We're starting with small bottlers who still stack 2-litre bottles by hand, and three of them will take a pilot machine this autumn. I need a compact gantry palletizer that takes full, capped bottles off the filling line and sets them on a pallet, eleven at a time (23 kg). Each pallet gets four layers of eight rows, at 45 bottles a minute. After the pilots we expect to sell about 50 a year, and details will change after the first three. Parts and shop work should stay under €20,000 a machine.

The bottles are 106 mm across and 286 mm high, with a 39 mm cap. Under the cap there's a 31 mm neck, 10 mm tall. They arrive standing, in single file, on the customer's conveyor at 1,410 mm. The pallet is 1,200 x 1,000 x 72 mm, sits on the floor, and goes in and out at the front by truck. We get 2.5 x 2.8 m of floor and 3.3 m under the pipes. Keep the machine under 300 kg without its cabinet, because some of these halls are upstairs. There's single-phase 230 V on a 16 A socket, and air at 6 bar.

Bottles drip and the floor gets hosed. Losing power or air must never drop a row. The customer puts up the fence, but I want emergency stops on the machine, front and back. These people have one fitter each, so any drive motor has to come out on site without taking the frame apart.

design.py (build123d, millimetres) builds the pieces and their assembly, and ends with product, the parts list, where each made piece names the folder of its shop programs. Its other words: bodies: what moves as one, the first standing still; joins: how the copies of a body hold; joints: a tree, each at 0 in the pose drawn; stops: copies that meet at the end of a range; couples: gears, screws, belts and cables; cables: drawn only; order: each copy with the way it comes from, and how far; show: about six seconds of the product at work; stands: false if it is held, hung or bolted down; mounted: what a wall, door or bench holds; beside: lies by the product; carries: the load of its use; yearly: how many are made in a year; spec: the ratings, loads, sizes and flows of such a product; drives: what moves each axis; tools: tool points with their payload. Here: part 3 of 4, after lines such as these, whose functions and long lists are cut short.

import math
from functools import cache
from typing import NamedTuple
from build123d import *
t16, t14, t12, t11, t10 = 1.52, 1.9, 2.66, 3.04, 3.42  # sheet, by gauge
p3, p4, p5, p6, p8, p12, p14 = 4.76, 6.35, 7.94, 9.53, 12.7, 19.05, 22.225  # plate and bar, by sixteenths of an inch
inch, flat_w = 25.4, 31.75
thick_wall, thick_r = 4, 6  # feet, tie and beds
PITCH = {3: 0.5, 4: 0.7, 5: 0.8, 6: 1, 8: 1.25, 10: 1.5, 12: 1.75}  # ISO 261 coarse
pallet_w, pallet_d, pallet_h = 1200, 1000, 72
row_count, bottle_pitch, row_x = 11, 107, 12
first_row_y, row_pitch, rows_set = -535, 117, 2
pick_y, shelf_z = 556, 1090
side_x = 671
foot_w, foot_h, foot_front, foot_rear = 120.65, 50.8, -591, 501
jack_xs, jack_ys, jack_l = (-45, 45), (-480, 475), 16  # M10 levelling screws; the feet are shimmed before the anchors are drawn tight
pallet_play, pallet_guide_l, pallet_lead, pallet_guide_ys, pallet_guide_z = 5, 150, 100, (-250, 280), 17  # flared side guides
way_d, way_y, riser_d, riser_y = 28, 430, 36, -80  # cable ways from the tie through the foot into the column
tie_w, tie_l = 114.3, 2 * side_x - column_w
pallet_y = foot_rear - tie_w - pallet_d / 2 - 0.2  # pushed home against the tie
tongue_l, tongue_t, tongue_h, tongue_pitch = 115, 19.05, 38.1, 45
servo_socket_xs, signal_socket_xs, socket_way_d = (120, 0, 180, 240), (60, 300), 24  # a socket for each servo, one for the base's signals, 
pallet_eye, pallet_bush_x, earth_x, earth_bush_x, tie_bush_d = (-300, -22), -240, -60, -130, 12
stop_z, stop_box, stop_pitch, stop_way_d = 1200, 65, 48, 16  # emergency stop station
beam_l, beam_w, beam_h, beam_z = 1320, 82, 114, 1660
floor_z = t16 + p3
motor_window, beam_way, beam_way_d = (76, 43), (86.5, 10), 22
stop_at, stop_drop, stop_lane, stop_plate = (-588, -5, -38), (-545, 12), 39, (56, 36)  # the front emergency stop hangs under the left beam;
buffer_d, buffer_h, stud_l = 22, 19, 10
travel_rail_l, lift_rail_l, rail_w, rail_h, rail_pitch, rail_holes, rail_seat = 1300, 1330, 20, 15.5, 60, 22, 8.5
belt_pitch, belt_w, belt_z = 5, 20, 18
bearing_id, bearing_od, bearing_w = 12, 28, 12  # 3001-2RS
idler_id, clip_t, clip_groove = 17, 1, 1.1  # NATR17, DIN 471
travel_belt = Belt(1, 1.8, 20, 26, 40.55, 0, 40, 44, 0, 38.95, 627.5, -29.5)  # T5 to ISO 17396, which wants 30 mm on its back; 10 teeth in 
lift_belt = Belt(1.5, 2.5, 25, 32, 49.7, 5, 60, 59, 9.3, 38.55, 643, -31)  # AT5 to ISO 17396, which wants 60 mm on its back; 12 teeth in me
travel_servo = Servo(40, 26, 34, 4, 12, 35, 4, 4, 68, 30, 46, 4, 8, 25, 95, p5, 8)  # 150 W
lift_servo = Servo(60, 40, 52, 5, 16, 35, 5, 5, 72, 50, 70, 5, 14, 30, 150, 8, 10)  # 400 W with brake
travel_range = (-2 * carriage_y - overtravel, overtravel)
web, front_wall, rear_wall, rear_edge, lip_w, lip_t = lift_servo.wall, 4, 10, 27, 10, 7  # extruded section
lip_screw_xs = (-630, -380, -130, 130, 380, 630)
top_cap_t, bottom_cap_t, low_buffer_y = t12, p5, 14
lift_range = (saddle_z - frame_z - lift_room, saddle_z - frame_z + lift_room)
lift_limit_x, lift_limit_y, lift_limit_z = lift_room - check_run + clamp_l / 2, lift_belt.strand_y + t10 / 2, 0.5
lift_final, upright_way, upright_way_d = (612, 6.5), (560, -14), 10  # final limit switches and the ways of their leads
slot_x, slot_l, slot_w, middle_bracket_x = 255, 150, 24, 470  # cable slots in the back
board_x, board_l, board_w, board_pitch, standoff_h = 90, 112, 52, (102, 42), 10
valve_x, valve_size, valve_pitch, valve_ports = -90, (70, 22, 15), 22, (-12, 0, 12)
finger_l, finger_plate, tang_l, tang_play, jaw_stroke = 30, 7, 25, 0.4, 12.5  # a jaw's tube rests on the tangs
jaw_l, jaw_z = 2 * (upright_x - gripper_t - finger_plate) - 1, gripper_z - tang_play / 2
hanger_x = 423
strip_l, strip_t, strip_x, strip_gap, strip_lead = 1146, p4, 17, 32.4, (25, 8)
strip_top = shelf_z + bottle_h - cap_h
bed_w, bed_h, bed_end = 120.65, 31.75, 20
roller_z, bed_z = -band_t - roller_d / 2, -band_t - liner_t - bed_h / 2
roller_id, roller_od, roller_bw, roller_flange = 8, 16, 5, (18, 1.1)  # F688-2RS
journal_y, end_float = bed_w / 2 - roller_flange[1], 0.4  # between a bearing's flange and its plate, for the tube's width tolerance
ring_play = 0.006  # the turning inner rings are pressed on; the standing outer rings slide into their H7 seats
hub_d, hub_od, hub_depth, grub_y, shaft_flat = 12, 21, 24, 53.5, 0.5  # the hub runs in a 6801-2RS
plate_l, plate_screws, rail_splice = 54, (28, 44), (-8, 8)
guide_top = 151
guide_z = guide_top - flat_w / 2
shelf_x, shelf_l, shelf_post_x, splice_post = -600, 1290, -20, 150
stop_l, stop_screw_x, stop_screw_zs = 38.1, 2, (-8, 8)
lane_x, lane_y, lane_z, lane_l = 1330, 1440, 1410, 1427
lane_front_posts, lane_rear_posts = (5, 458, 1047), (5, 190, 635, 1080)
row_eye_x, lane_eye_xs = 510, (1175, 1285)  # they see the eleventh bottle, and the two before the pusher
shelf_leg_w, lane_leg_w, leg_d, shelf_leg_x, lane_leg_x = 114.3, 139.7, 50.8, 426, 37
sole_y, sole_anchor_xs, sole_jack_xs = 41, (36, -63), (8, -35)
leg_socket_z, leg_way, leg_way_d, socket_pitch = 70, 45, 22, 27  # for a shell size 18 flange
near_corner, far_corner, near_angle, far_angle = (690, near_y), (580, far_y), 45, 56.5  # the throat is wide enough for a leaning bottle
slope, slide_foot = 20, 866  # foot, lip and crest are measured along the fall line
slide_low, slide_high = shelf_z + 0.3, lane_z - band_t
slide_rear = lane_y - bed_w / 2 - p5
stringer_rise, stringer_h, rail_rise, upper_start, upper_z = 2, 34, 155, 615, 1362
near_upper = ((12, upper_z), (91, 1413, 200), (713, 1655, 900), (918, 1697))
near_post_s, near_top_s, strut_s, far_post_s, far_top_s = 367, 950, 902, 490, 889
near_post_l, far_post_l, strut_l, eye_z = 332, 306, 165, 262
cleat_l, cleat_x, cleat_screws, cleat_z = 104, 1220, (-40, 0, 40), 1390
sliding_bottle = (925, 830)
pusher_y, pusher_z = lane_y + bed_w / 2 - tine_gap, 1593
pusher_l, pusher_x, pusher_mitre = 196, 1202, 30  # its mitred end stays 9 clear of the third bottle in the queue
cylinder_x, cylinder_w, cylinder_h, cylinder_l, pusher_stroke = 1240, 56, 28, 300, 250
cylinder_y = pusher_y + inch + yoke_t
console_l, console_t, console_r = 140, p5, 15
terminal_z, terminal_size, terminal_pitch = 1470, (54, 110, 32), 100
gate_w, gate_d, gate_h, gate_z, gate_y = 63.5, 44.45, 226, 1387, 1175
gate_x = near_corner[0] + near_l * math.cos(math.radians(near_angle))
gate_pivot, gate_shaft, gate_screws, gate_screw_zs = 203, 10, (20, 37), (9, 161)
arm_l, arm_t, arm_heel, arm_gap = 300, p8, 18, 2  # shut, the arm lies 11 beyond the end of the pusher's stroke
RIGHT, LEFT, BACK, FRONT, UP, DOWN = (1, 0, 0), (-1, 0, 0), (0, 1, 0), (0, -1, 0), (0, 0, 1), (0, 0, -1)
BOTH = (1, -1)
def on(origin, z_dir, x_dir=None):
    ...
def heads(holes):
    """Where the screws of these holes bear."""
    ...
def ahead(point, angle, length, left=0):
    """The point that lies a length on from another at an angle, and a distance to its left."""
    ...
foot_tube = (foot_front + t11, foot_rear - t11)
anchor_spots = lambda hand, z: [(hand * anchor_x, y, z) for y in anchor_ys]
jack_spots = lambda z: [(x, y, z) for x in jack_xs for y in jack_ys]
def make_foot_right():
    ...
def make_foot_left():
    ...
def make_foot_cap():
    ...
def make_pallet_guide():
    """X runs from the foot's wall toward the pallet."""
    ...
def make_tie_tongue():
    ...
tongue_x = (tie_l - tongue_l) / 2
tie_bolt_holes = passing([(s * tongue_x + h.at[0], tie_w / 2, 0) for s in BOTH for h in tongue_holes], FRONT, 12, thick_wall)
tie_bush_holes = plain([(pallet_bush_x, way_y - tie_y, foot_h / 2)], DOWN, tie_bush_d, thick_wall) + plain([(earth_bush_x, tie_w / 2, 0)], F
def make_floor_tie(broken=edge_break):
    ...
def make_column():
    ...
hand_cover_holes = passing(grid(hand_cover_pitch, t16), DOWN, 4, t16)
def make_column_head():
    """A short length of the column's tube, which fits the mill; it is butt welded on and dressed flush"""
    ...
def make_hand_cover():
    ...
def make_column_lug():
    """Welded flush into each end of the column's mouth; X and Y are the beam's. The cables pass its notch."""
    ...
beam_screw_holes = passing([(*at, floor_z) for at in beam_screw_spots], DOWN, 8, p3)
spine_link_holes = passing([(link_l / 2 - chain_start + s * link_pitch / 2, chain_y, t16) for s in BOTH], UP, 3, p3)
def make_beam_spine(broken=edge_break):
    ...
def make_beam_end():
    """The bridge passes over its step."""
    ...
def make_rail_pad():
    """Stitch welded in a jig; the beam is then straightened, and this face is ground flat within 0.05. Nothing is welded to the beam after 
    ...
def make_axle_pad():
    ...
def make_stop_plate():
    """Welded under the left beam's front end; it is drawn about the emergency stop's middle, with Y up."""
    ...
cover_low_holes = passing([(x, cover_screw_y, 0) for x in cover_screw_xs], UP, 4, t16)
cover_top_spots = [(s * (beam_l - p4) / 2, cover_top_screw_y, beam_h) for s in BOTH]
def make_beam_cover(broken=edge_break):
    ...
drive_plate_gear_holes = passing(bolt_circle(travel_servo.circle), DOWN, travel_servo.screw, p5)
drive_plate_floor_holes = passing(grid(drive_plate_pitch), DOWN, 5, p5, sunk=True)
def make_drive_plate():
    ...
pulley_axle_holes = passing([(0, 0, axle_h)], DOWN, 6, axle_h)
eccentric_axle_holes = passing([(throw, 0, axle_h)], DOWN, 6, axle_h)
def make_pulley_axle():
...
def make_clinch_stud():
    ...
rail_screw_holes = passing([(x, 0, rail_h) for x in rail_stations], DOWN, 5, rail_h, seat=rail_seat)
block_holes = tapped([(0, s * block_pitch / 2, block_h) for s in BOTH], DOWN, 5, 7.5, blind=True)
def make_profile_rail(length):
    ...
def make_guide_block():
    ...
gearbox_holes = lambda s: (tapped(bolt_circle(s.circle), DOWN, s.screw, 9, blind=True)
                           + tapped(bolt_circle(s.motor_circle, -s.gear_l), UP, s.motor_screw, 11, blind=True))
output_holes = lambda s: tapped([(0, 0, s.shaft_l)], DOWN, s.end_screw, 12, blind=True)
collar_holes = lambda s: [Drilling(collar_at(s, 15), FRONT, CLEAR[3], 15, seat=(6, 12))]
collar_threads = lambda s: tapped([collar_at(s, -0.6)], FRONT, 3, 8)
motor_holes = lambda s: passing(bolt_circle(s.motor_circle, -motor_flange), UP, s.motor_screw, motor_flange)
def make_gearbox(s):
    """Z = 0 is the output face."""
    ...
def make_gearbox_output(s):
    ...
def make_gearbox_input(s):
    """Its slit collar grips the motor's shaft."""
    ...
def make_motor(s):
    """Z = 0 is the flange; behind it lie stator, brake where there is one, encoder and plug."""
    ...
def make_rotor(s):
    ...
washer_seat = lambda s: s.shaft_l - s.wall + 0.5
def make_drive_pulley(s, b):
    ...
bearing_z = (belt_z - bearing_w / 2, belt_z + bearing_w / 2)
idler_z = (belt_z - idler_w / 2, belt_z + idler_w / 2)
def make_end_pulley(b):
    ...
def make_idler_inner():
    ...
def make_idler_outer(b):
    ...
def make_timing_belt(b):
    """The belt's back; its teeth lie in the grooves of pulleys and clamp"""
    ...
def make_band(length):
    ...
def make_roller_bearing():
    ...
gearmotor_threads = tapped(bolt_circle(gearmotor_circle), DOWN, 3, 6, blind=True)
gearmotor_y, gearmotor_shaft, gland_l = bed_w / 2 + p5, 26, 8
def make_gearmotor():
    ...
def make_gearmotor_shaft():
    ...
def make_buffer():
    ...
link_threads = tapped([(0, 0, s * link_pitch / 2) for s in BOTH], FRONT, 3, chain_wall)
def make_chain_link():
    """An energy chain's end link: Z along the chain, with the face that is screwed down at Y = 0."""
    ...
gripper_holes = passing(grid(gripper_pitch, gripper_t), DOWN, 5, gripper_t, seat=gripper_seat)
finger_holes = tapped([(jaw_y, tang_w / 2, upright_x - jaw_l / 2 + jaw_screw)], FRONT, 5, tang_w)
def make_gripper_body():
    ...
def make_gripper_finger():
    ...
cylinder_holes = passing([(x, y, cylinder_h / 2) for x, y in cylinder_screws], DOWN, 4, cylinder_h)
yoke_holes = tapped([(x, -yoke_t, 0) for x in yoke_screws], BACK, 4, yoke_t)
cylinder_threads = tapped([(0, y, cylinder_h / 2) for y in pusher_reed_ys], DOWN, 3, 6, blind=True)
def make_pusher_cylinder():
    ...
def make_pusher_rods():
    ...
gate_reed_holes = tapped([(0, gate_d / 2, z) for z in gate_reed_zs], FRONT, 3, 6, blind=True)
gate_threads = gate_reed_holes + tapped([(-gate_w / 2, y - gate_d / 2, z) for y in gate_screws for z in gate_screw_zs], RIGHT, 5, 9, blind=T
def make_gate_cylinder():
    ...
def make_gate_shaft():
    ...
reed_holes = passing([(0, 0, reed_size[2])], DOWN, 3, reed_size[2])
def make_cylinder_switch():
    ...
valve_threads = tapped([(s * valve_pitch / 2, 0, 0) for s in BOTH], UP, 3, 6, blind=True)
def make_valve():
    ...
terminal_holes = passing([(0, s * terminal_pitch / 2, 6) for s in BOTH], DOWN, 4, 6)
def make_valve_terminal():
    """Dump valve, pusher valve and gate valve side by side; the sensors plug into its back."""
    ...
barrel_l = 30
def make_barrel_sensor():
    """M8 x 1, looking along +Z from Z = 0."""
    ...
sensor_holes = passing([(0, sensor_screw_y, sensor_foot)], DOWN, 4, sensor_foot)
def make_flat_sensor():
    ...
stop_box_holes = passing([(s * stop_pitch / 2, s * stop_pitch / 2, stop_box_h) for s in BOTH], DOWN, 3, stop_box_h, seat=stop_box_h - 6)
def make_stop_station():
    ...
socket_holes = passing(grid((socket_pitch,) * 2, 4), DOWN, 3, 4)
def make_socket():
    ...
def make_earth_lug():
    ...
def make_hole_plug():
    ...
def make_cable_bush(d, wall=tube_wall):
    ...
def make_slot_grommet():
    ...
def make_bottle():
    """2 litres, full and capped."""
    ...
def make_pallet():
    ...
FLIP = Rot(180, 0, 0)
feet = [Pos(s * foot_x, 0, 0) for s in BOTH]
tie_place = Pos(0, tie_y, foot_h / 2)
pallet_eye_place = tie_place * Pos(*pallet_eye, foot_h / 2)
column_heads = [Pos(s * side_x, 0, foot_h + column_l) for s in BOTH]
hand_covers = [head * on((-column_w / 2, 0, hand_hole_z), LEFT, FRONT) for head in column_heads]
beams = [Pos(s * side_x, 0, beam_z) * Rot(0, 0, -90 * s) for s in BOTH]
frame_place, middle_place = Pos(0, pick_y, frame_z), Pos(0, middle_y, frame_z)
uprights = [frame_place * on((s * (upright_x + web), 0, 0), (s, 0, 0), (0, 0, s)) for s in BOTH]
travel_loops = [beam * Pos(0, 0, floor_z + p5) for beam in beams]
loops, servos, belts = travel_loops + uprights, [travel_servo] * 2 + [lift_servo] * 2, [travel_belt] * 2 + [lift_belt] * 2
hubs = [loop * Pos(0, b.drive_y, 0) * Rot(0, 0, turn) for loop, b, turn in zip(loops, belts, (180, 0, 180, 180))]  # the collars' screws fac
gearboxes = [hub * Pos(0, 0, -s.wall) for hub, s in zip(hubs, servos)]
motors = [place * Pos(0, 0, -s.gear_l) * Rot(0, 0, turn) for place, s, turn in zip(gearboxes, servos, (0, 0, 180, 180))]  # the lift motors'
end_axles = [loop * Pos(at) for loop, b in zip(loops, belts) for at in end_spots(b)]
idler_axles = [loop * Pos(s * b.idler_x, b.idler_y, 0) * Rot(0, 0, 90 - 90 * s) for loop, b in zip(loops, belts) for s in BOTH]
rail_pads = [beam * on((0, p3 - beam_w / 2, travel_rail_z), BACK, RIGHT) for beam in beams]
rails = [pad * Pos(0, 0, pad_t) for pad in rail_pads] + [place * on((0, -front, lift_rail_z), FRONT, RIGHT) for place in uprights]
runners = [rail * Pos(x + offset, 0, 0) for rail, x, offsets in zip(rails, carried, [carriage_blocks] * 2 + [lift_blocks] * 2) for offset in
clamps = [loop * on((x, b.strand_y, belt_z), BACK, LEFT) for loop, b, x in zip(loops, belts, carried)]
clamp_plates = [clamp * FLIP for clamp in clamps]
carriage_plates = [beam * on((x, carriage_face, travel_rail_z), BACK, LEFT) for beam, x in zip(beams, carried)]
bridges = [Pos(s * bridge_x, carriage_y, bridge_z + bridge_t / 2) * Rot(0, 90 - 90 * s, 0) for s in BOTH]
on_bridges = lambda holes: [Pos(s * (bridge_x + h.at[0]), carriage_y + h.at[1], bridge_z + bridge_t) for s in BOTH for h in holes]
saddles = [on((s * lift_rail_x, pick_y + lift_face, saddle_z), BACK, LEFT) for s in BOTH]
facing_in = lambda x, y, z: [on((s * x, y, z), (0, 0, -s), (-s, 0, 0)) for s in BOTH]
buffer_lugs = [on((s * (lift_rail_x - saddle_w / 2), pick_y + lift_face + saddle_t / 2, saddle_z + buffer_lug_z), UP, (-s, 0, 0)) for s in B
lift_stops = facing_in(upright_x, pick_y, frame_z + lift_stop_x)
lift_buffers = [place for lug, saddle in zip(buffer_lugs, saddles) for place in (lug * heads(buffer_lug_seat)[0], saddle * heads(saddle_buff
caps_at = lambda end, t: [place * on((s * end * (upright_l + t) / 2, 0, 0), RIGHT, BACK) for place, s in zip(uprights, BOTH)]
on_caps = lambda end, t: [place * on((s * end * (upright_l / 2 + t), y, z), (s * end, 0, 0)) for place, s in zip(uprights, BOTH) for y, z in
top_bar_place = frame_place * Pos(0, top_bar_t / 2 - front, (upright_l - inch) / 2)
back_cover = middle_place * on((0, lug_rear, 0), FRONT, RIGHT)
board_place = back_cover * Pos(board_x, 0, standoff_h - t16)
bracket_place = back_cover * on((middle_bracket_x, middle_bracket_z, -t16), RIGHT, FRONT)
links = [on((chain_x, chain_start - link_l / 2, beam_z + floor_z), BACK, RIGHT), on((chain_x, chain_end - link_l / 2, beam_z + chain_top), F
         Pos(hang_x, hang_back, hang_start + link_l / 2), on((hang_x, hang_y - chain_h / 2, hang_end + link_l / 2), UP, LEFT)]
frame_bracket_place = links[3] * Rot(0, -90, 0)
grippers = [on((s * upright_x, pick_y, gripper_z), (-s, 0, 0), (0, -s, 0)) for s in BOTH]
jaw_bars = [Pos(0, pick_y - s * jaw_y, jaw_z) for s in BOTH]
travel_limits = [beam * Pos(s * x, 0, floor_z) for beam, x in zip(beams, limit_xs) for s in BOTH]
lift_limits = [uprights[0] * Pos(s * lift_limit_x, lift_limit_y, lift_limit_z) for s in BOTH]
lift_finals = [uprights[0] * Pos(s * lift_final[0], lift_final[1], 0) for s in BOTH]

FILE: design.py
on_tie = lambda x: on((x, foot_rear, foot_h / 2), BACK, RIGHT)
servo_sockets, signal_sockets, earth_place = [on_tie(x) for x in servo_socket_xs], [on_tie(x) for x in signal_socket_xs], on_tie(earth_x)

conveyors, lengths = [Pos(shelf_x, pick_y, shelf_z), Pos(lane_x, lane_y, lane_z) * Rot(0, 0, 180)], (shelf_l, lane_l)
legs = [Pos(shelf_leg_x, pick_y, p6), Pos(lane_leg_x, lane_y, p6)]
leg_sockets = [leg * on((0, leg_d / 2, leg_socket_z), BACK, RIGHT) for leg in legs]
soles = [leg * Pos(0, 0, -p6) for leg in legs]
stop_places = [beams[1] * on(stop_at, LEFT, FRONT), legs[1] * on((0, leg_d / 2, stop_z - p6), BACK, RIGHT)]
head_plate_at = lambda s: on((0, s * (bed_w + p5) / 2, 0), FRONT, RIGHT)
tail_plate_at = lambda s, length: on((length, s * (bed_w + p5) / 2, 0), BACK, LEFT)
guide_at = lambda s: on((0, s * (bed_w - p3) / 2, guide_z), FRONT, RIGHT)
side_screw_at = lambda x, s, z: on((x, s * gearmotor_y, z), (0, s, 0))
head_rollers = [place * on((0, 0, roller_z), (0, -s, 0), UP) for place, s in zip(conveyors, BOTH)]
tail_rollers = [place * on((length, 0, roller_z), BACK, UP) for place, length in zip(conveyors, lengths)]
gearmotors = [roller * Pos(0, 0, -gearmotor_y) for roller in head_rollers]
roller_bearings = [place * Pos(0, 0, bed_w / 2 - end_float) for place in head_rollers + [tail * turn for tail in tail_rollers for turn in (Rot(), FLIP)]]
hub_bearings = [roller * Pos(0, 0, -hub_y - roller_bw) for roller in head_rollers]
post_at = lambda x, y, s, top: Pos(x, y + s * bed_w / 2, top + plate_low) * Rot(0, 0, 90 - 90 * s)
splice_posts = [post_at(splice_x, pick_y, s, shelf_z) for s in BOTH]
slide_post_at = lambda side, s, z: Pos(*ahead(side.corner, side.angle, s), z) * Rot(0, 0, side.angle + 90 + 90 * side.inward)
eye_post_place = slide_post_at(far_side, far_post_s, side_height(far_side, far_post_s) - stringer_h)
eye_place = eye_post_place * on((0, 0, eye_z), FRONT)
bottle_eyes = [on((x, y + bed_w / 2 - p3, z + guide_z), FRONT) for x, y, z in [(row_eye_x, pick_y, shelf_z), *((x, lane_y, lane_z) for x in lane_eye_xs)]]
cleat_place = Pos(cleat_x, slide_rear, slide_high)
console_place, cylinder_place = Pos(cylinder_x, console_y, lane_z), Pos(cylinder_x, cylinder_y, pusher_z)
terminal_place = on((cylinder_x, console_y + console_t, terminal_z), BACK, LEFT)
pusher_place = Pos(pusher_x, pusher_y + inch / 2, pusher_z)
tines = [on((x, pusher_y, pusher_z), FRONT, RIGHT) for x in waiting_xs]
gate_place = Pos(gate_x + gate_w / 2, gate_y + gate_d / 2, gate_z)
arm_place = gate_place * Pos(0, (gate_d + arm_t) / 2 + arm_gap, gate_pivot)
reeds = [cylinder_place * on(h.at, UP, BACK) for h in cylinder_threads] + [gate_place * on(h.at, BACK, UP) for h in gate_reed_holes]
bottle_xs = [row_x + (k - (row_count - 1) / 2) * bottle_pitch for k in range(row_count)]
downhill = Vector(*ahead((0, 0), near_angle, -1), -math.tan(math.radians(slope))).normalized()
sliding_place = on((*sliding_bottle, slide_height(sliding_bottle)), downhill.cross(fall_plane.z_dir))
waiting_place = Pos(waiting_xs[0], pusher_y - p3 - bottle_pitch / 2, lane_z)

# Screws on the carriages, the lift frame, the drives and the pusher, and all set screws, go in with medium threadlocker.
SCREWS = {
    "Tie bolt": ("ISO4017", 12, 20), "Levelling screw": ("ISO4026", 10, jack_l), "Socket screw": ("ISO4762", 3, 8), "Pallet sensor screw": ("ISO7380", 4, 8), "Earth screw": ("ISO4762", 4, 6),
    "Stop station screw": ("ISO4762", 3, 10), "Hand cover screw": ("ISO7380", 4, 6), "Beam screw": ("ISO7380", 8, 16),
    "Travel gearbox screw": ("ISO7380", 4, 16), "Travel motor screw": ("ISO4762", 4, 12), "Travel shaft screw": ("ISO7380", 4, 10),
    "Lift gearbox screw": ("ISO7380", 5, 16), "Lift motor screw": ("ISO4762", 5, 16), "Lift shaft screw": ("ISO7380", 5, 12),
    "Collar screw": ("ISO4762", 3, 10), "Drive plate screw": ("ISO10642", 5, 20), "Pulley axle screw": ("ISO7380", 6, 40), "Idler axle screw": ("ISO7380", 6, 40),
    "Travel rail screw": ("ISO4762", 5, 14), "Lift rail screw": ("ISO4762", 5, 16), "Clamp screw": ("ISO7380", 3, 8),
    "Block screw": ("ISO4762", 5, 14), "Arm screw": ("ISO4762", 4, 16), "Finger screw": ("ISO4762", 5, 16), "Bridge screw": ("ISO7380", 8, 35), "Saddle screw": ("ISO7380", 8, 30),
    "Buffer lug screw": ("ISO10642", 8, 30), "Lift stop screw": ("ISO10642", 8, 30), "Limit switch screw": ("ISO7380", 4, 8), "Beam cover screw": ("ISO7380", 4, 6), "Beam top screw": ("ISO7380", 3, 6),
    "Bracket screw": ("ISO7380", 4, 10), "Frame bracket screw": ("ISO7380", 4, 8), "Link screw": ("ISO7380", 3, 6), "Floor link screw": ("ISO7380", 3, 8),
    "Lug screw": ("ISO4762", 5, 20), "Middle bar screw": ("ISO7380", 5, 12), "Back cover screw": ("ISO7380", 4, 8),
    "Upright cover screw": ("ISO10642", 3, 8), "Top cap screw": ("ISO7380", 4, 10), "Bottom cap screw": ("ISO7380", 4, 16), "Top bar screw": ("ISO7380", 4, 10),
    "Board screw": ("ISO7380", 3, 6), "Valve screw": ("ISO7380", 3, 6), "Gripper screw": ("ISO4762", 5, 25), "Jaw screw": ("ISO7380", 5, 12),
    "Bed screw": ("ISO7380", 4, 12), "End stop screw": ("ISO7380", 4, 25), "Splice screw": ("ISO10642", 4, 12), "Wear strip screw": ("ISO10642", 3, 6), "Liner screw": ("ISO10642", 3, 6),
    "Gearmotor screw": ("ISO4762", 3, 12), "Roller set screw": ("ISO4026", 4, 8), "Leg socket screw": ("ISO4762", 3, 8), "Cleat screw": ("ISO7380", 4, 12),
    "Cylinder screw": ("ISO4762", 4, 35), "Terminal screw": ("ISO4762", 4, 12), "Pusher screw": ("ISO10642", 4, 35), "Tine screw": ("ISO10642", 4, 12),
    "Gate screw": ("ISO7380", 5, 12), "Gate set screw": ("ISO4026", 5, 12), "Cylinder switch screw": ("ISO7380", 3, 10),
}


def copies(piece, places):
    return [place * piece for place in places]


def screws(name, places, holes=None):
    """The screw of that name at each place, or in each of the holes of the piece that lies there."""
    return copies(make_screw(*SCREWS[name]), [place * head for place in places for head in heads(holes)] if holes else places)


if __name__ == "__main__":
    bottle, barrel = make_bottle(), make_barrel_sensor()
    assembly = Compound(children=[
        feet[0] * make_foot_right(),  # Foot right-1
        feet[1] * make_foot_left(),  # Foot left-1
        *copies(make_foot_cap(), [foot * on((0, y, foot_h / 2), way, RIGHT) for foot in feet for y, way in zip(foot_tube, (FRONT, BACK))]),  # Foot cap
        *copies(make_pallet_guide(), [place for y in pallet_guide_ys for place in facing_in(tie_l / 2, y, pallet_guide_z)]),  # Pallet guide
        *screws("Levelling screw", [foot * Pos(at) for foot in feet for at in jack_spots(jack_l)] + [place * Pos(at) for place in soles for at in sole_spots(sole_jack_xs, jack_l)]),  # Levelling screw
        *copies(make_hole_plug(), [foot * Pos(spot) for foot, s in zip(feet, BOTH) for spot in anchor_spots(s, foot_h)]),  # Hole plug
        *copies(make_cable_bush(way_d, thick_wall), [on((s * tie_l / 2, way_y, foot_h / 2), (-s, 0, 0)) for s in BOTH]),  # Foot bush
        *copies(make_tie_tongue(), [tie_place * Pos(s * tongue_x, (tie_w - tongue_t) / 2 - thick_wall, 0) for s in BOTH]),  # Tie tongue
        tie_place * make_floor_tie(),  # Floor tie-1
        *screws("Tie bolt", [tie_place], tie_bolt_holes),  # Tie bolt
        *copies(make_socket(), servo_sockets),  # Servo socket
        *copies(make_socket(), signal_sockets),  # Signal socket
        *screws("Socket screw", servo_sockets + signal_sockets, socket_holes),  # Socket screw
        *copies(make_cable_bush(tie_bush_d, thick_wall), [tie_place * mouth for mouth in heads(tie_bush_holes)]),  # Tie bush
        earth_place * make_earth_lug(),  # Earth lug-1
        *screws("Earth screw", [earth_place * Pos(0, 0, 0.8)]),  # Earth screw
        pallet_eye_place * make_flat_sensor(),  # Pallet sensor-1
        *screws("Pallet sensor screw", [pallet_eye_place], sensor_holes),  # Pallet sensor screw
        *copies(make_column(), [Pos(s * side_x, 0, foot_h) for s in BOTH]),  # Column
        *copies(make_column_head(), column_heads),  # Column head
        *copies(make_column_lug(), [beam * Pos(0, 0, t16 - p6 / 2) * Rot(0, turn, 0) for beam in beams for turn in (0, 180)]),  # Column lug
        *copies(make_hand_cover(), hand_covers),  # Hand cover
        *screws("Hand cover screw", hand_covers, hand_cover_holes),  # Hand cover screw
        *copies(make_cable_bush(stop_way_d), stop_places),  # Stop bush
        *copies(make_stop_station(), stop_places),  # Emergency stop
        *screws("Stop station screw", stop_places, stop_box_holes),  # Stop station screw
        *copies(make_beam_spine(), beams),  # Beam spine
        *screws("Beam screw", beams, beam_screw_holes),  # Beam screw
        *copies(make_beam_end(), [beam * on((s * (beam_l - p4) / 2, 0, 0), RIGHT, BACK) for beam in beams for s in BOTH]),  # Beam end
        *copies(make_rail_pad(), rail_pads),  # Rail pad
        stop_places[0] * make_stop_plate(),  # Stop plate-1

        *copies(make_axle_pad(), [place * Pos(0, 0, -p5) for place in end_axles[:4]]),  # Axle pad
        *copies(make_beam_cover(), beams),  # Beam cover
        *screws("Beam cover screw", beams, cover_low_holes),  # Beam cover screw
        *screws("Beam top screw", [beam * Pos(spot) for beam in beams for spot in cover_top_spots]),  # Beam top screw
        *copies(make_cable_bush(beam_way_d, p3), [beam * Pos(*beam_way, floor_z) for beam in beams] + [beams[1] * Pos(*stop_drop, floor_z)]),  # Beam bush
        *copies(make_flat_sensor(), travel_limits),  # Travel limit switch
        *copies(make_flat_sensor(), lift_finals),  # Lift final switch
        *screws("Limit switch screw", travel_limits + lift_finals, sensor_holes),  # Limit switch screw

        *copies(make_drive_plate(), travel_loops),  # Drive plate
        *screws("Drive plate screw", travel_loops, drive_plate_floor_holes),  # Drive plate screw
        *copies(make_gearbox(travel_servo), gearboxes[:2]),  # Travel gearbox
        *copies(make_gearbox_output(travel_servo), gearboxes[:2]),  # Travel output shaft
        *copies(make_gearbox_input(travel_servo), gearboxes[:2]),  # Travel sun shaft
        *screws("Travel gearbox screw", travel_loops, drive_plate_gear_holes),  # Travel gearbox screw
        *copies(make_motor(travel_servo), motors[:2]),  # Travel motor
        *copies(make_rotor(travel_servo), motors[:2]),  # Travel rotor
        *screws("Travel motor screw", motors[:2], motor_holes(travel_servo)),  # Travel motor screw
        *copies(make_drive_pulley(travel_servo, travel_belt), hubs[:2]),  # Travel pulley
        *copies(make_ring(4.3, 16, (0, 1.2)), [hub * Pos(0, 0, washer_seat(travel_servo)) for hub in hubs[:2]]),  # Travel shaft washer
        *screws("Travel shaft screw", [hub * Pos(0, 0, washer_seat(travel_servo) + 1.2) for hub in hubs[:2]]),  # Travel shaft screw
        *copies(make_gearbox(lift_servo), gearboxes[2:]),  # Lift gearbox
        *copies(make_gearbox_output(lift_servo), gearboxes[2:]),  # Lift output shaft
        *copies(make_gearbox_input(lift_servo), gearboxes[2:]),  # Lift sun shaft
        *screws("Lift gearbox screw", uprights, upright_gear_holes),  # Lift gearbox screw
        *copies(make_motor(lift_servo), motors[2:]),  # Lift motor
        *copies(make_rotor(lift_servo), motors[2:]),  # Lift rotor
        *screws("Lift motor screw", motors[2:], motor_holes(lift_servo)),  # Lift motor screw
        *copies(make_drive_pulley(lift_servo, lift_belt), hubs[2:]),  # Lift pulley
        *copies(make_ring(5.3, 20, (0, 1.2)), [hub * Pos(0, 0, washer_seat(lift_servo)) for hub in hubs[2:]]),  # Lift shaft washer
        *screws("Lift shaft screw", [hub * Pos(0, 0, washer_seat(lift_servo) + 1.2) for hub in hubs[2:]]),  # Lift shaft screw
        *screws("Collar screw", [place * heads(collar_holes(s))[0] for place, s in zip(gearboxes, servos)]),  # Collar screw
        *copies(make_pulley_axle(), end_axles),  # Pulley axle
        *copies(make_ring(bearing_id, 17, bearing_z), end_axles),  # Pulley bearing inner ring
        *copies(make_ring(17.1, bearing_od, bearing_z), end_axles),  # Pulley bearing outer ring
        *copies(make_end_pulley(travel_belt), end_axles[:4]),  # Travel end pulley
        *copies(make_end_pulley(lift_belt), end_axles[4:]),  # Lift end pulley
        *copies(make_circlip(11.5, 15, (bearing_z[1], bearing_z[1] + clip_t)), end_axles),  # Pulley axle circlip
        *copies(make_circlip(24.5, 29.4, (bearing_z[1], bearing_z[1] + 1.2)), end_axles),  # Pulley bore circlip
        *screws("Pulley axle screw", end_axles, pulley_axle_holes),  # Pulley axle screw
        *copies(make_eccentric_axle(), idler_axles),  # Eccentric axle
        *copies(make_idler_inner(), idler_axles[:4]),  # Travel idler inner ring
        *copies(make_idler_inner(), idler_axles[4:]),  # Lift idler inner ring
        *copies(make_idler_outer(travel_belt), idler_axles[:4]),  # Travel idler outer ring
        *copies(make_idler_outer(lift_belt), idler_axles[4:]),  # Lift idler outer ring
        *copies(make_circlip(16.2, 21, (idler_z[1], idler_z[1] + clip_t)), idler_axles),  # Idler circlip
        *screws("Idler axle screw", idler_axles, eccentric_axle_holes),  # Idler axle screw
        *copies(make_timing_belt(travel_belt), [loop * Pos(0, 0, belt_z) for loop in travel_loops]),  # Travel belt
        *copies(make_timing_belt(lift_belt), [loop * Pos(0, 0, belt_z) for loop in uprights]),  # Lift belt
        *copies(make_profile_rail(travel_rail_l), rails[:2]),  # Travel rail
        *copies(make_profile_rail(lift_rail_l), rails[2:]),  # Lift rail
        *copies(make_guide_block(), runners),  # Guide block
        *screws("Travel rail screw", rails[:2], rail_screw_holes),  # Travel rail screw
        *screws("Lift rail screw", rails[2:], rail_screw_holes),  # Lift rail screw

        *copies(make_travel_clamp_plate(), clamp_plates[:2]),  # Travel clamp plate
        *copies(make_lift_clamp_plate(), clamp_plates[2:]),  # Lift clamp plate
        *screws("Clamp screw", clamp_plates, clamp_plate_holes),  # Clamp screw
        *copies(make_travel_clamp(), clamps[:2]),  # Travel clamp
        *copies(make_lift_clamp(), clamps[2:]),  # Lift clamp
        *copies(make_carriage_plate(), carriage_plates),  # Carriage plate
        *screws("Block screw", carriage_plates, carriage_block_holes),  # Block screw
        *screws("Arm screw", carriage_plates, carriage_arm_holes),  # Arm screw
        *copies(make_buffer(), [place * end for place in carriage_plates for end in heads(carriage_buffer_holes)]),  # Travel buffer
        *copies(make_bridge(), bridges),  # Bridge
        *screws("Bridge screw", on_bridges(bridge_holes)),  # Bridge screw
        *screws("Saddle screw", on_bridges(bridge_saddle_holes)),  # Saddle screw
        *copies(make_lift_saddle(), saddles),  # Lift saddle
        *screws("Block screw", saddles, saddle_block_holes),  # Block screw
        *screws("Finger screw", saddles, saddle_clamp_holes),  # Finger screw
        *copies(make_buffer_lug(), buffer_lugs),  # Buffer lug
        *screws("Buffer lug screw", buffer_lugs, buffer_lug_holes),  # Buffer lug screw
        *copies(make_buffer(), lift_buffers),  # Lift buffer
        *copies(make_chain_link(), links[:2]),  # Travel chain end
        *copies(make_chain_link(), links[2:]),  # Lift chain end
        links[1] * make_carriage_bracket(),  # Carriage bracket-1
        links[2] * make_saddle_bracket(),  # Saddle bracket-1
        frame_bracket_place * make_frame_bracket(),  # Frame bracket-1
        *screws("Bracket screw", links[1:2], carriage_bracket_holes),  # Bracket screw
        *screws("Bracket screw", links[2:3], saddle_bracket_holes),  # Bracket screw
        *screws("Frame bracket screw", [frame_bracket_place], frame_bracket_holes),  # Frame bracket screw
        *screws("Floor link screw", beams[:1], spine_link_holes),  # Floor link screw
        *screws("Link screw", links[1:], link_holes(UP)),  # Link screw
        bracket_place * make_cable_bracket(),  # Cable bracket-1
        *copies(make_clinch_stud(), [back_cover * on(hole.at, DOWN) for hole in middle_bracket_holes]),  # Bracket stud
        *copies(make_nut(3, 5.5, 2.4), [bracket_place * head for head in heads(bracket_holes)]),  # Bracket nut

        uprights[0] * make_upright_right(),  # Upright right-1
        uprights[1] * make_upright_left(),  # Upright left-1
        *copies(make_upright_cover(), upright_covers := [place * Pos(0, 0, lip_top) for place in uprights]),  # Upright cover
        *screws("Upright cover screw", upright_covers, upright_cover_holes),  # Upright cover screw
        *copies(make_top_cap(), caps_at(1, top_cap_t)),  # Top cap
        *copies(make_bottom_cap(), caps_at(-1, bottom_cap_t)),  # Bottom cap
        *screws("Top cap screw", on_caps(1, top_cap_t)),  # Top cap screw
        *screws("Bottom cap screw", on_caps(-1, bottom_cap_t)),  # Bottom cap screw
        *copies(make_lift_stop(), lift_stops),  # Lift stop
        *screws("Lift stop screw", lift_stops, lift_stop_holes),  # Lift stop screw
        *copies(make_cable_bush(upright_way_d, web), [uprights[0] * mouth for mouth in heads(upright_ways)]),  # Upright bush
        *copies(barrel, lift_limits),  # Lift limit switch
        *copies(make_nut(8, 13, 4), [place * Pos(0, 0, -lift_limit_z - web - 4) for place in lift_limits] + [eye_place * Pos(0, 0, -p5 - 4)] + [eye * Pos(0, 0, -p3 - 4) for eye in bottle_eyes]),  # Sensor nut
        top_bar_place * make_top_bar(),  # Top bar-1
        *screws("Top bar screw", [top_bar_place * Pos(0, 0, top_cap_t)], top_bar_holes),  # Top bar screw
        *copies(make_bar_lug(), [middle_place * place for place in lug_places]),  # Bar lug
        *screws("Lug screw", uprights, upright_lug_holes),  # Lug screw
        middle_place * make_middle_bar(),  # Middle bar-1
        *screws("Middle bar screw", [middle_place], middle_bar_holes),  # Middle bar screw
        back_cover * make_middle_cover(),  # Middle cover-1
        *screws("Back cover screw", [back_cover], middle_cover_holes),  # Back cover screw
        *copies(make_slot_grommet(), [back_cover * Pos(s * slot_x, 0, 0) for s in BOTH]),  # Slot grommet
        *copies(make_ring(3, 4.2, (0, standoff_h)), [back_cover * Pos(spot) for spot in standoff_spots]),  # Standoff
        board_place * make_junction_board(),  # Junction board-1
        *screws("Board screw", [board_place], board_holes),  # Board screw
        back_cover * Pos(valve_x, 0, 0) * make_valve(),  # Jaw valve-1
        *screws("Valve screw", [back_cover], valve_holes),  # Valve screw

        *copies(make_gripper_body(), grippers),  # Gripper body
        *screws("Gripper screw", grippers, gripper_holes),  # Gripper screw
        *copies(make_gripper_finger(), [place * Rot(0, 0, 90 - 90 * s) for place, s in zip(grippers, BOTH)]),  # Front finger
        *copies(make_gripper_finger(), [place * Rot(0, 0, 90 + 90 * s) for place, s in zip(grippers, BOTH)]),  # Rear finger
        *copies(make_jaw_bar(), jaw_bars),  # Jaw bar
        *screws("Jaw screw", jaw_bars, jaw_bar_holes),  # Jaw screw
        *copies(make_jaw_hanger(), [bar * Pos(s * hanger_x, 0, strip_top - jaw_z) for bar in jaw_bars for s in BOTH]),  # Jaw hanger
        *copies(make_jaw_strip(), [Pos(strip_x, pick_y - s * strip_gap / 2, strip_top - strip_t / 2) * Rot(90 + 90 * s, 0, 0) for s in BOTH]),  # Jaw strip

        conveyors[0] * make_shelf_bed(),  # Shelf bed-1
        conveyors[1] * make_lane_bed(),  # Lane bed-1
        conveyors[0] * make_shelf_wear_strip(),  # Shelf wear strip-1
        conveyors[1] * make_lane_wear_strip(),  # Lane wear strip-1
        *screws("Wear strip screw", [place * head for place, length in zip(conveyors, lengths) for head in heads(wear_holes(length))]),  # Wear strip screw
        legs[0] * make_shelf_leg(),  # Shelf leg-1
        legs[1] * make_lane_leg(),  # Lane leg-1
        *copies(make_leg_sole(), soles),  # Leg sole
        *copies(make_leg_head(), [leg * Pos(0, 0, leg_length(top)) for leg, top in zip(legs, (shelf_z, lane_z))]),  # Leg head
        *copies(make_cable_bush(leg_way_d), [leg * on((0, leg_d / 2, leg_length(top) - leg_way), BACK) for leg, top in zip(legs, (shelf_z, lane_z))]),  # Leg bush
        *copies(make_socket(), leg_sockets),  # Leg socket
        *screws("Leg socket screw", leg_sockets, socket_holes),  # Leg socket screw
        *copies(make_post(), [post_at(shelf_post_x, pick_y, s, shelf_z) for s in BOTH]),  # Post
        *copies(make_post(), [post_at(x, lane_y, -1, lane_z) for x in lane_front_posts] + [post_at(x, lane_y, 1, lane_z) for x in lane_rear_posts]),  # Post
        *copies(make_splice_post(), splice_posts),  # Splice post
        *copies(make_shelf_rail(), [conveyors[0] * guide_at(s) for s in BOTH]),  # Shelf rail
        conveyors[1] * guide_at(1) * make_lane_front_rail(),  # Lane front rail-1
        conveyors[1] * guide_at(-1) * make_lane_rear_rail(),  # Lane rear rail-1
        conveyors[1] * guide_at(1) * make_stop_shim(),  # Stop shim-1
        *copies(make_end_stop(), [place * Pos(0, 0, guide_z) for place in conveyors]),  # End stop
        *copies(make_motor_plate(), [place * head_plate_at(s) for place, s in zip(conveyors, BOTH)]),  # Motor plate
        *copies(make_head_plate(), [place * head_plate_at(-s) for place, s in zip(conveyors, BOTH)]),  # Head plate
        *copies(make_tail_plate(), [place * tail_plate_at(s, length) for place, length in zip(conveyors, lengths) for s in BOTH]),  # Tail plate
        *screws("Bed screw", [place * side_screw_at(x, s, bed_z) for place, length in zip(conveyors, lengths) for s in BOTH for x in (*plate_screws, *(length - x for x in plate_screws))]),  # Bed screw
        *screws("End stop screw", [place * side_screw_at(stop_screw_x, s, guide_z + z) for place in conveyors for s in BOTH for z in stop_screw_zs]),  # End stop screw
        *copies(make_head_roller(), head_rollers),  # Head roller
        *copies(make_tail_roller(), tail_rollers),  # Tail roller
        *copies(make_roller_bearing(), roller_bearings),  # Roller bearing outer ring
        *copies(make_ring(roller_id, 10.6, (-roller_flange[1], roller_bw - roller_flange[1])), roller_bearings),  # Roller bearing inner ring
        *copies(make_ring(14.9, hub_od - ring_play, (0, roller_bw)), hub_bearings),  # Hub bearing outer ring
        *copies(make_ring(hub_d, 14.8, (0, roller_bw)), hub_bearings),  # Hub bearing inner ring
        *copies(make_gearmotor(), gearmotors),  # Belt gearmotor
        *copies(make_gearmotor_shaft(), gearmotors),  # Belt gearmotor shaft
        *screws("Gearmotor screw", [place * Pos(0, 0, p5) for place in gearmotors], gearmotor_threads),  # Gearmotor screw
        *screws("Roller set screw", [roller * on((roller_id / 2 - shaft_flat + 8, 0, -grub_y), RIGHT) for roller in head_rollers]),  # Roller set screw
        conveyors[0] * make_band(shelf_l),  # Shelf belt-1
        conveyors[1] * make_band(lane_l),  # Lane belt-1

        Pos() * make_slide(),  # Slide-1
        Pos() * make_slide_liner(),  # Slide liner-1
        *screws("Liner screw", heads(liner_holes)),  # Liner screw
        Pos() * make_near_stringer(),  # Near stringer-1
        Pos() * make_far_stringer(),  # Far stringer-1
        Pos() * make_near_rail(),  # Near rail-1
        Pos() * make_far_rail(),  # Far rail-1
        Pos() * make_near_top_rail(),  # Near top rail-1
        side_plane(far_side).location * make_far_top_rail(),  # Far top rail-1
        slide_post_at(near_side, near_post_s, side_height(near_side, near_post_s) - inch) * make_near_post(),  # Near post-1
        slide_post_at(near_side, near_top_s, lane_z + plate_low) * make_post(),  # Post-10
        slide_post_at(near_side, strut_s, near_upper[-1][1] - strut_l) * make_rail_strut(),  # Rail strut-1
        eye_post_place * make_eye_post(),  # Eye post-1
        slide_post_at(far_side, far_top_s, lane_z + plate_low) * make_far_post(),  # Far post-1
        eye_place * barrel,  # Counting eye-1
        *copies(barrel, bottle_eyes),  # Bottle eye
        cleat_place * make_cleat(),  # Cleat-1
        *screws("Cleat screw", [cleat_place], cleat_holes),  # Cleat screw
        *screws("Splice screw", splice_posts, splice_holes),  # Splice screw

        console_place * make_pusher_console(),  # Pusher console-1
        cylinder_place * make_pusher_cylinder(),  # Pusher cylinder-1
        cylinder_place * make_pusher_rods(),  # Pusher rods-1
        *screws("Cylinder screw", [cylinder_place], cylinder_holes),  # Cylinder screw
        pusher_place * make_pusher_bar(),  # Pusher bar-1
        *screws("Pusher screw", [pusher_place], pusher_holes),  # Pusher screw
        *copies(make_pusher_tine(), tines),  # Pusher tine
        *screws("Tine screw", tines, tine_holes),  # Tine screw
        terminal_place * make_valve_terminal(),  # Valve terminal-1
        *screws("Terminal screw", [terminal_place], terminal_holes),  # Terminal screw
        gate_place * make_gate_cylinder(),  # Gate cylinder-1
        gate_place * Pos(0, 0, gate_pivot) * make_gate_shaft(),  # Gate shaft-1
        *screws("Gate screw", [Pos()], gate_low_holes + gate_high_holes),  # Gate screw
        arm_place * make_gate_arm(),  # Gate arm-1
        *screws("Gate set screw", [arm_place * on((0, 0, shaft_flat - gate_shaft / 2 - 12), DOWN)]),  # Gate set screw
        *copies(make_cylinder_switch(), reeds),  # Cylinder switch
        *screws("Cylinder switch screw", reeds, reed_holes),  # Cylinder switch screw

        Pos(0, pallet_y, 0) * make_pallet(),  # Pallet-1
        *copies(bottle, [Pos(x, pick_y, shelf_z) for x in bottle_xs]),  # Bottle
        *copies(bottle, [Pos(x, first_row_y + row * row_pitch, pallet_h) for row in range(rows_set) for x in bottle_xs]),  # Bottle
        *copies(bottle, [sliding_place, waiting_place]),  # Bottle
    ])


# ================================================================ product
def named(name, count=1, block=0):
    """The names of one of the equal blocks that a piece's copies come in."""
    return [f"{name}-{block * count + k + 1}" for k in range(count)]


def one(name, k=0):
    return f"{name}-{k + 1}"


def spot(place, at=(0, 0, 0)):
    return [round(v, 3) for v in (place * Pos(at)).position]


def heading(place, way=UP):
    return [round(v, 6) for v in (place * Pos(way)).position - place.position]


def threads(holes):
    return [{"male": False, "d": h.tap, "pitch": h.pitch, "from": list(h.at), "to": list(Vector(h.at) + Vector(h.way) * h.thread)} for h in holes if h.tap]


def made(material, finish, *names):
    return {name: {"folder": name.lower().replace(" ", "_"), "material": material, "finish": finish} for name in names}


def bought(what, material, finish, grams, holes=(), **more):
    return {"bought": what, "material": material, "finish": finish, "grams": grams, **({"threads": threads(holes)} if holes else {}), **more}


S235, STAINLESS, AL, AL_SHEET, STEEL = "mild steel S235", "stainless steel 304", "aluminium 6061-T6", "aluminium 5052-H32", "bearing steel 100Cr6"
DARK, BEAM, GREY, WHITE, RAIL, ZINC, BLACK = "#333333 paint", "#575757 paint", "#8a8a8a paint", "#ececec paint", "stainless steel", "zinc steel", "black paint"
AXES, HANDS, FINGERS = ("Travel", "Travel", "Lift", "Lift"), ("right", "left"), ("Front finger", "Rear finger")
barrel_thread = [{"male": True, "d": 8, "pitch": 1, "from": [0, 0, 0], "to": [0, 0, 4 - barrel_l]}]
buffer_stud = [{"male": True, "d": 6, "pitch": PITCH[6], "from": [0, 0, 0], "to": [0, 0, -stud_l]}]
TRAVEL_GEARBOX = "planetary gearbox size 40, 8:1, 6 N m, shaft 12, reinforced output bearings for belt pulleys, 700 N radial"
LIFT_GEARBOX = "planetary gearbox size 60, 10:1, 15 N m, shaft 16, taper roller output bearings, 3000 N radial"
TRAVEL_MOTOR = "servo motor 40 mm, 230 V 150 W, 0.48 N m at 3000 rpm, multi-turn absolute encoder"
LIFT_MOTOR = "servo motor 60 mm, 230 V 400 W, 1.27 N m at 3000 rpm, 24 V spring brake of 2 N m, multi-turn absolute encoder"
GUIDE, GRIPPER = "rust-resistant profile rail guide size 20 with two short blocks, 1300 long for travel and 1330 for lift", "rack and pinion parallel gripper actuator, two 16 mm air cylinders, spring closed, with position switch"
GEARMOTOR, CYLINDER = "planetary geared DC motor 36 mm, 24 V 80 W, 400 rpm, 1.5 N m, stainless housing with shaft seal, IP65", "twin-rod air cylinder 16 x 250, magnetic pistons"
ROTARY = "rack and pinion rotary air cylinder, 90 degrees, 1.8 N m, with end cushions, magnetic piston"
LIFT_IDLER = "plain belt idler 60 x 20, an aluminium roller on a sealed needle bearing, bore 17"
CHAIN = "end link, sold with its energy chain 23 x 18, R55, {} long, links that open"
BUFFER = "co-polyester profile damper 22 x 19 with M6 stud, 9 mm stroke, 21 J in an emergency stop"
FLAT_SWITCH, HYBRID_SOCKET = "flat inductive sensor 24 V, PNP, normally closed, range 4 mm", "hybrid flange socket, shell size 18: twelve contacts 24 V 7.5 A, earth and air"

pieces = {
    **made(S235, DARK, "Foot right", "Foot left", "Foot cap", "Pallet guide", "Tie tongue", "Floor tie", "Column", "Column head", "Column lug", "Hand cover"),
    **made(S235, BEAM, "Beam spine", "Beam end", "Rail pad", "Axle pad", "Stop plate", "Beam cover", "Lift saddle"),
    **made(S235, ZINC, "Drive plate", "Travel clamp plate", "Lift clamp plate", "Cable bracket", "Carriage bracket", "Saddle bracket", "Frame bracket"),
    **made("structural steel S355", BEAM, "Bridge"),
    **made("steel C45", "blackened steel", "Pulley axle", "Eccentric axle"),
    **made(AL, "aluminium", "Carriage plate", "Travel clamp", "Lift clamp", "Buffer lug", "Bar lug", "Head roller", "Tail roller"),
    **made("aluminium 6063-T6", GREY, "Upright right", "Upright left"),
    **made(AL_SHEET, GREY, "Upright cover", "Middle bar", "Middle cover"),
    **made(S235, GREY, "Top cap", "Bottom cap"),
    **made(AL, GREY, "Top bar", "Lift stop"),
    **made(AL, WHITE, "Pusher bar", "Gate arm"),
    **made("FR4", "green plastic", "Junction board"),
    **made("acetal (POM)", "#9a9a9a plastic", "End stop"),
    **made("acetal (POM)", "#ececec plastic", "Slide liner"),
    **made("HDPE", "#ececec plastic", "Shelf wear strip", "Lane wear strip"),
    **made(STAINLESS, WHITE, "Jaw bar", "Jaw hanger", "Jaw strip", "Shelf bed", "Lane bed", "Slide", "Near stringer", "Far stringer", "Cleat", "Tail plate"),
    **made(STAINLESS, RAIL, "Shelf leg", "Lane leg", "Leg sole", "Leg head", "Post", "Near post", "Far post", "Eye post", "Rail strut", "Shelf rail", "Lane front rail", "Lane rear rail",
           "Stop shim", "Near rail", "Far rail", "Near top rail", "Far top rail", "Head plate", "Motor plate", "Splice post", "Pusher console", "Pusher tine"),
    **{name: {"bought": f"{standard} M{m}x{length}"} for name, (standard, m, length) in SCREWS.items()},
    "Standoff": {"bought": f"STANDOFF M3x{standoff_h}"},
    "Bracket stud": {"bought": "STUD M3x6"},
    "Bracket nut": {"bought": "ISO4032 M3"},
    "Sensor nut": {"bought": "ISO4035 M8x1"},
    "Travel gearbox": bought(TRAVEL_GEARBOX, AL, "aluminium", 320, gearbox_holes(travel_servo)),
    "Travel output shaft": bought(TRAVEL_GEARBOX, STEEL, "steel", 100, output_holes(travel_servo)),
    "Travel sun shaft": bought(TRAVEL_GEARBOX, STEEL, "steel", 50, collar_threads(travel_servo)),
    "Travel motor": bought(TRAVEL_MOTOR, AL, BLACK, 450),
    "Travel rotor": bought(TRAVEL_MOTOR, STEEL, "steel", 130),
    "Lift gearbox": bought(LIFT_GEARBOX, AL, "aluminium", 950, gearbox_holes(lift_servo)),

    "Lift output shaft": bought(LIFT_GEARBOX, STEEL, "steel", 260, output_holes(lift_servo)),
    "Lift sun shaft": bought(LIFT_GEARBOX, STEEL, "steel", 90, collar_threads(lift_servo)),
    "Lift motor": bought(LIFT_MOTOR, AL, BLACK, 1350),
    "Lift rotor": bought(LIFT_MOTOR, STEEL, "steel", 400),
    "Travel pulley": bought("T5 timing pulley, 26 teeth, bore 12 H7 with keyway", AL, "aluminium", 80),
    "Lift pulley": bought("AT5 timing pulley, 32 teeth, bore 16 H7 with keyway", AL, "aluminium", 115),
    "Travel end pulley": bought("T5 flanged idler pulley, 25 teeth, for a 28 mm bearing", AL, "aluminium", 40),
    "Lift end pulley": bought("AT5 flanged idler pulley, 25 teeth, for a 28 mm bearing", AL, "aluminium", 38),
    "Travel shaft washer": bought("mudguard washer 4.3 x 16", S235, ZINC, 2),
    "Lift shaft washer": bought("mudguard washer 5.3 x 20", S235, ZINC, 3),
    "Pulley bearing inner ring": bought("double-row ball bearing 3001-2RS", STEEL, "steel", 10),
    "Pulley bearing outer ring": bought("double-row ball bearing 3001-2RS", STEEL, "steel", 22),
    "Travel idler inner ring": bought("track roller bearing NATR17-PP", STEEL, "steel", 45),
    "Travel idler outer ring": bought("track roller bearing NATR17-PP", STEEL, "steel", 100),
    "Lift idler inner ring": bought(LIFT_IDLER, STEEL, "steel", 45),
    "Lift idler outer ring": bought(LIFT_IDLER, AL, "aluminium", 145),
    "Pulley axle circlip": bought("circlip DIN 471 12 x 1", "spring steel", "blackened steel", 0.5, flexible=True),
    "Pulley bore circlip": bought("circlip DIN 472 28 x 1.2", "spring steel", "blackened steel", 1.8, flexible=True),
    "Idler circlip": bought("circlip DIN 471 17 x 1", "spring steel", "blackened steel", 0.8, flexible=True),
    "Travel belt": bought("truly endless timing belt 20 T5 2675, steel cord", "TPU", "white plastic", 125),
    "Lift belt": bought("truly endless timing belt 20 AT5 2745, steel cord", "TPU", "white plastic", 190),
    "Travel rail": bought(GUIDE, "stainless steel 420", "steel", 2700),
    "Lift rail": bought(GUIDE, "stainless steel 420", "steel", 2760),
    "Guide block": bought(GUIDE, "stainless steel 420", "steel", 150, block_holes),
    "Travel buffer": bought(BUFFER, "TPE", "black rubber", 8, threads=buffer_stud),
    "Lift buffer": bought(BUFFER, "TPE", "black rubber", 8, threads=buffer_stud),
    "Travel chain end": bought(CHAIN.format(750), "PA6-GF30", "black plastic", 7, link_threads),
    "Lift chain end": bought(CHAIN.format(925), "PA6-GF30", "black plastic", 7, link_threads),
    "Gripper body": bought(GRIPPER, AL, "#383838 paint", 480),
    **{name: bought(GRIPPER, "stainless steel 420", "steel", 140, finger_holes) for name in FINGERS},
    "Jaw valve": bought("3/2 solenoid valve 24 V 1 W with push-in fittings, twin outlet", AL, "aluminium", 70, valve_threads),
    "Valve terminal": bought("valve terminal 24 V 3 W with IO-Link and eight sensor inputs: a 3/2 dump and soft-start valve, and two 5/3 solenoid valves, centre exhausted, with throttles", AL, "aluminium", 380),
    "Cylinder switch": bought("magnetic cylinder sensor 24 V, PNP", "PA6", "black plastic", 5),
    "Pusher cylinder": bought(CYLINDER, AL, "aluminium", 850, cylinder_threads),
    "Pusher rods": bought(CYLINDER, STAINLESS, "steel", 300, yoke_holes),
    "Gate cylinder": bought(ROTARY, AL, "#1e1e1e paint", 1300, gate_threads),
    "Gate shaft": bought(ROTARY, STEEL, "steel", 120),
    "Belt gearmotor": bought(GEARMOTOR, STAINLESS, "steel", 480, gearmotor_threads),
    "Belt gearmotor shaft": bought(GEARMOTOR, "stainless steel 420", "steel", 30),
    "Roller bearing outer ring": bought("flanged ball bearing F688-2RS, stainless", "stainless steel 420", "steel", 3),
    "Roller bearing inner ring": bought("flanged ball bearing F688-2RS, stainless", "stainless steel 420", "steel", 1.5),
    "Hub bearing outer ring": bought("ball bearing 6801-2RS, stainless", "stainless steel 420", "steel", 4),
    "Hub bearing inner ring": bought("ball bearing 6801-2RS, stainless", "stainless steel 420", "steel", 2),
    "Shelf belt": bought("low-friction polyester accumulation belt 100 x 1.2, 2655 long, food grade, closed by a hinged lace", "fabric", "white plastic", 330),
    "Lane belt": bought("low-friction polyester accumulation belt 100 x 1.2, 2930 long, food grade, closed by a hinged lace", "fabric", "white plastic", 390),
    "Travel limit switch": bought(FLAT_SWITCH, "PBT-GF30", "black plastic", 12),
    "Lift final switch": bought(FLAT_SWITCH, "PBT-GF30", "black plastic", 12),
    "Lift limit switch": bought("inductive sensor M8 x 1, 24 V, PNP, range 2 mm", STAINLESS, "steel", 12, threads=barrel_thread),
    "Pallet sensor": bought("flat photoelectric sensor 24 V, PNP", "PBT-GF30", "black plastic", 12),
    "Counting eye": bought("diffuse laser sensor M8 x 1, 24 V, PNP, range 200 mm", STAINLESS, "steel", 12, threads=barrel_thread),
    "Bottle eye": bought("diffuse photoelectric sensor M8 x 1, 24 V, PNP, range 40 mm", STAINLESS, "steel", 12, threads=barrel_thread),
    "Emergency stop": bought("emergency stop station, 40 mm mushroom button, two NC contacts", "PC", "#c0281e plastic", 180),
    "Servo socket": bought("hybrid servo flange socket, shell size 18: three phases and earth 13 A 500 V, brake pair, screened encoder pair", "zinc", "nickel", 70),
    "Signal socket": bought(HYBRID_SOCKET, "zinc", "nickel", 70),
    "Earth lug": bought("ring cable lug M4, 2.5 mm2", "copper", "tin", 2),
    "Leg socket": bought(HYBRID_SOCKET, "zinc", "nickel", 70),
    "Hole plug": bought("snap-in hole plug 38", "LDPE", "#333333 plastic", 2),
    "Foot bush": bought("snap-in cable grommet 28", "PA6", "black plastic", 2),
    "Tie bush": bought("snap-in cable grommet 12", "PA6", "black plastic", 1),
    "Stop bush": bought("snap-in cable grommet 16", "PA6", "black plastic", 1),
    "Upright bush": bought("snap-in cable grommet 10, for 8 mm plate", "PA6", "black plastic", 1),
    "Beam bush": bought("snap-in cable grommet 22, for 5 mm plate", "PA6", "black plastic", 1),
    "Leg bush": bought("snap-in cable grommet 22", "PA6", "black plastic", 1),
    "Slot grommet": bought("oval cable grommet 150 x 24", "rubber EPDM", "black rubber", 5),
    "Pallet": bought("closed-deck plastic pallet 1200 x 1000", "HDPE", "#7c7c7c plastic", 12000, prop=True),
    "Bottle": bought("PET bottle, 2 litres, filled and capped", "PET", "#e6e6e6 plastic", 2090, prop=True),
}
for name, holes in (("Eye post", eye_holes), ("Shelf rail", row_eye_holes), ("Lane rear rail", lane_eye_holes), ("Upright right", lift_limit_holes)):
    pieces[name]["threads"] = threads(holes)

row, stacked = named("Bottle", row_count), named("Bottle", (rows_set + 1) * row_count)[row_count:]
slider, waiter = one("Bottle", len(row + stacked)), one("Bottle", len(row + stacked) + 1)
loop_names = [f"{axis.lower()} {hand}" for axis, hand in zip(AXES, HANDS * 2)]
part = lambda k, what, count=1: named(f"{AXES[k]} {what}", count, k % 2)
of_loops = lambda what: named(f"Travel {what}", 4) + named(f"Lift {what}", 4)


def loop_fixed(k):
    """What stands still in a belt loop."""
    return (part(k, "gearbox") + part(k, "gearbox screw", 4) + part(k, "motor") + part(k, "motor screw", 4) + part(k, "rail screw", rail_holes) + part(k, "rail") + part(k, "belt") + part(k, "idler inner ring", 2)
            + [c for name in ("Pulley axle", "Pulley bearing inner ring", "Pulley axle circlip", "Pulley axle screw", "Eccentric axle", "Idler circlip", "Idler axle screw") for c in named(name, 2, k)])


counted = lambda counts: [c for name, count in counts.items() for c in named(name, count)]
carriage_counts = {"Carriage plate": 2, "Guide block": 8, "Block screw": 16, "Travel clamp": 2, "Lift clamp": 2, "Travel clamp plate": 2, "Lift clamp plate": 2, "Clamp screw": 16, "Arm screw": 6,
                   "Travel buffer": 4, "Bridge": 2, "Bridge screw": 6, "Lift saddle": 2, "Saddle screw": 8, "Finger screw": 4, "Buffer lug": 2, "Buffer lug screw": 4, "Lift buffer": 4,
                   "Carriage bracket": 1, "Saddle bracket": 1, "Bracket screw": 4, "Link screw": 4}
frame_counts = {"Upright right": 1, "Upright left": 1, "Upright cover": 2, "Upright cover screw": 2 * len(lip_screw_xs), "Top cap": 2, "Bottom cap": 2, "Top cap screw": 6, "Bottom cap screw": 6,
                "Lift stop": 2, "Lift stop screw": 4, "Lift limit switch": 2, "Sensor nut": 2, "Lift final switch": 2, "Upright bush": 2, "Top bar": 1, "Top bar screw": 4, "Bar lug": 6, "Lug screw": 8,
                "Middle bar": 1, "Middle bar screw": 12, "Middle cover": 1, "Back cover screw": 6, "Slot grommet": 2, "Standoff": 4, "Junction board": 1, "Board screw": 4, "Jaw valve": 1, "Valve screw": 2,
                "Gripper body": 2, "Gripper screw": 8, "Cable bracket": 1, "Bracket stud": 2, "Bracket nut": 2, "Frame bracket": 1, "Frame bracket screw": 2}
bodies = {
    "base": ["Foot right-1"],
    "carriage": counted(carriage_counts) + ["Travel chain end-2", "Lift chain end-1"],
    "lift frame": counted(frame_counts) + loop_fixed(2) + loop_fixed(3) + ["Lift chain end-2", *named("Link screw", 2, 2), *named("Limit switch screw", 2, 2)],
    **{jaw: named(FINGERS[k], 2) + named("Jaw screw", 2, k) + named("Jaw hanger", 2, k) + [one("Jaw bar", k), one("Jaw strip", k)] for k, jaw in enumerate(("front jaw", "rear jaw"))},
    "pusher": ["Pusher rods-1", "Pusher bar-1", *named("Pusher screw", 3), *named("Pusher tine", 2), *named("Tine screw", 4)],
    "gate": ["Gate shaft-1", "Gate arm-1", "Gate set screw-1"],
    "row": row, "sliding bottle": [slider], "waiting bottle": [waiter],
}
clear_of_rails, third_row, gripped = guide_top + 6, first_row_y + rows_set * row_pitch - pick_y, {"row": 0}
joints = [
    {"name": "travel", "type": "slide", "on": "base", "moves": "carriage", "at": spot(carriage_plates[0]), "axis": BACK, "range": travel_range, "after": {"lift": clear_of_rails, **gripped}},
    {"name": "lift", "type": "slide", "on": "carriage", "moves": "lift frame", "at": spot(saddles[0]), "axis": UP, "range": lift_range, "after": {"travel": third_row, **gripped}},
    {"name": "jaws", "type": "slide", "on": "lift frame", "moves": "front jaw", "at": spot(jaw_bars[0]), "axis": FRONT, "range": [0, jaw_stroke], "after": gripped},
    {"name": "rear jaw", "type": "slide", "on": "lift frame", "moves": "rear jaw", "at": spot(jaw_bars[1]), "axis": BACK, "range": [0, jaw_stroke]},
    {"name": "pusher", "type": "slide", "on": "base", "moves": "pusher", "at": spot(cylinder_place), "axis": FRONT, "range": [0, pusher_stroke], "after": gripped},
    {"name": "gate", "type": "hinge", "on": "base", "moves": "gate", "at": spot(arm_place), "axis": FRONT, "range": [0, 90], "after": gripped},
    # The bottles are goods that jaws, slope and pusher move
    {"name": "row", "type": "slide", "on": "lift frame", "moves": "row", "at": [row_x, pick_y, shelf_z], "axis": DOWN, "range": [0, 400], "loose": True, "after": {"travel": third_row, "jaws": jaw_stroke}},
    {"name": "sliding bottle", "type": "slide", "on": "base", "moves": "sliding bottle", "at": spot(sliding_place), "axis": list(downhill), "range": [0, 250], "loose": True},
    {"name": "waiting bottle", "type": "slide", "on": "base", "moves": "waiting bottle", "at": spot(waiting_place), "axis": FRONT, "range": [0, pusher_stroke + 25], "loose": True},
]
couples = [{"follows": "rear jaw", "drive": "jaws", "ratio": 1, "between": ["Rear finger-1", "Front finger-1"], "unit": True}]


def wheel(name, parent, place, members, **more):
    bodies[name] = members
    joints.append({"name": name, "type": "hinge", "on": parent, "moves": name, "at": spot(place), "axis": heading(place), **more})
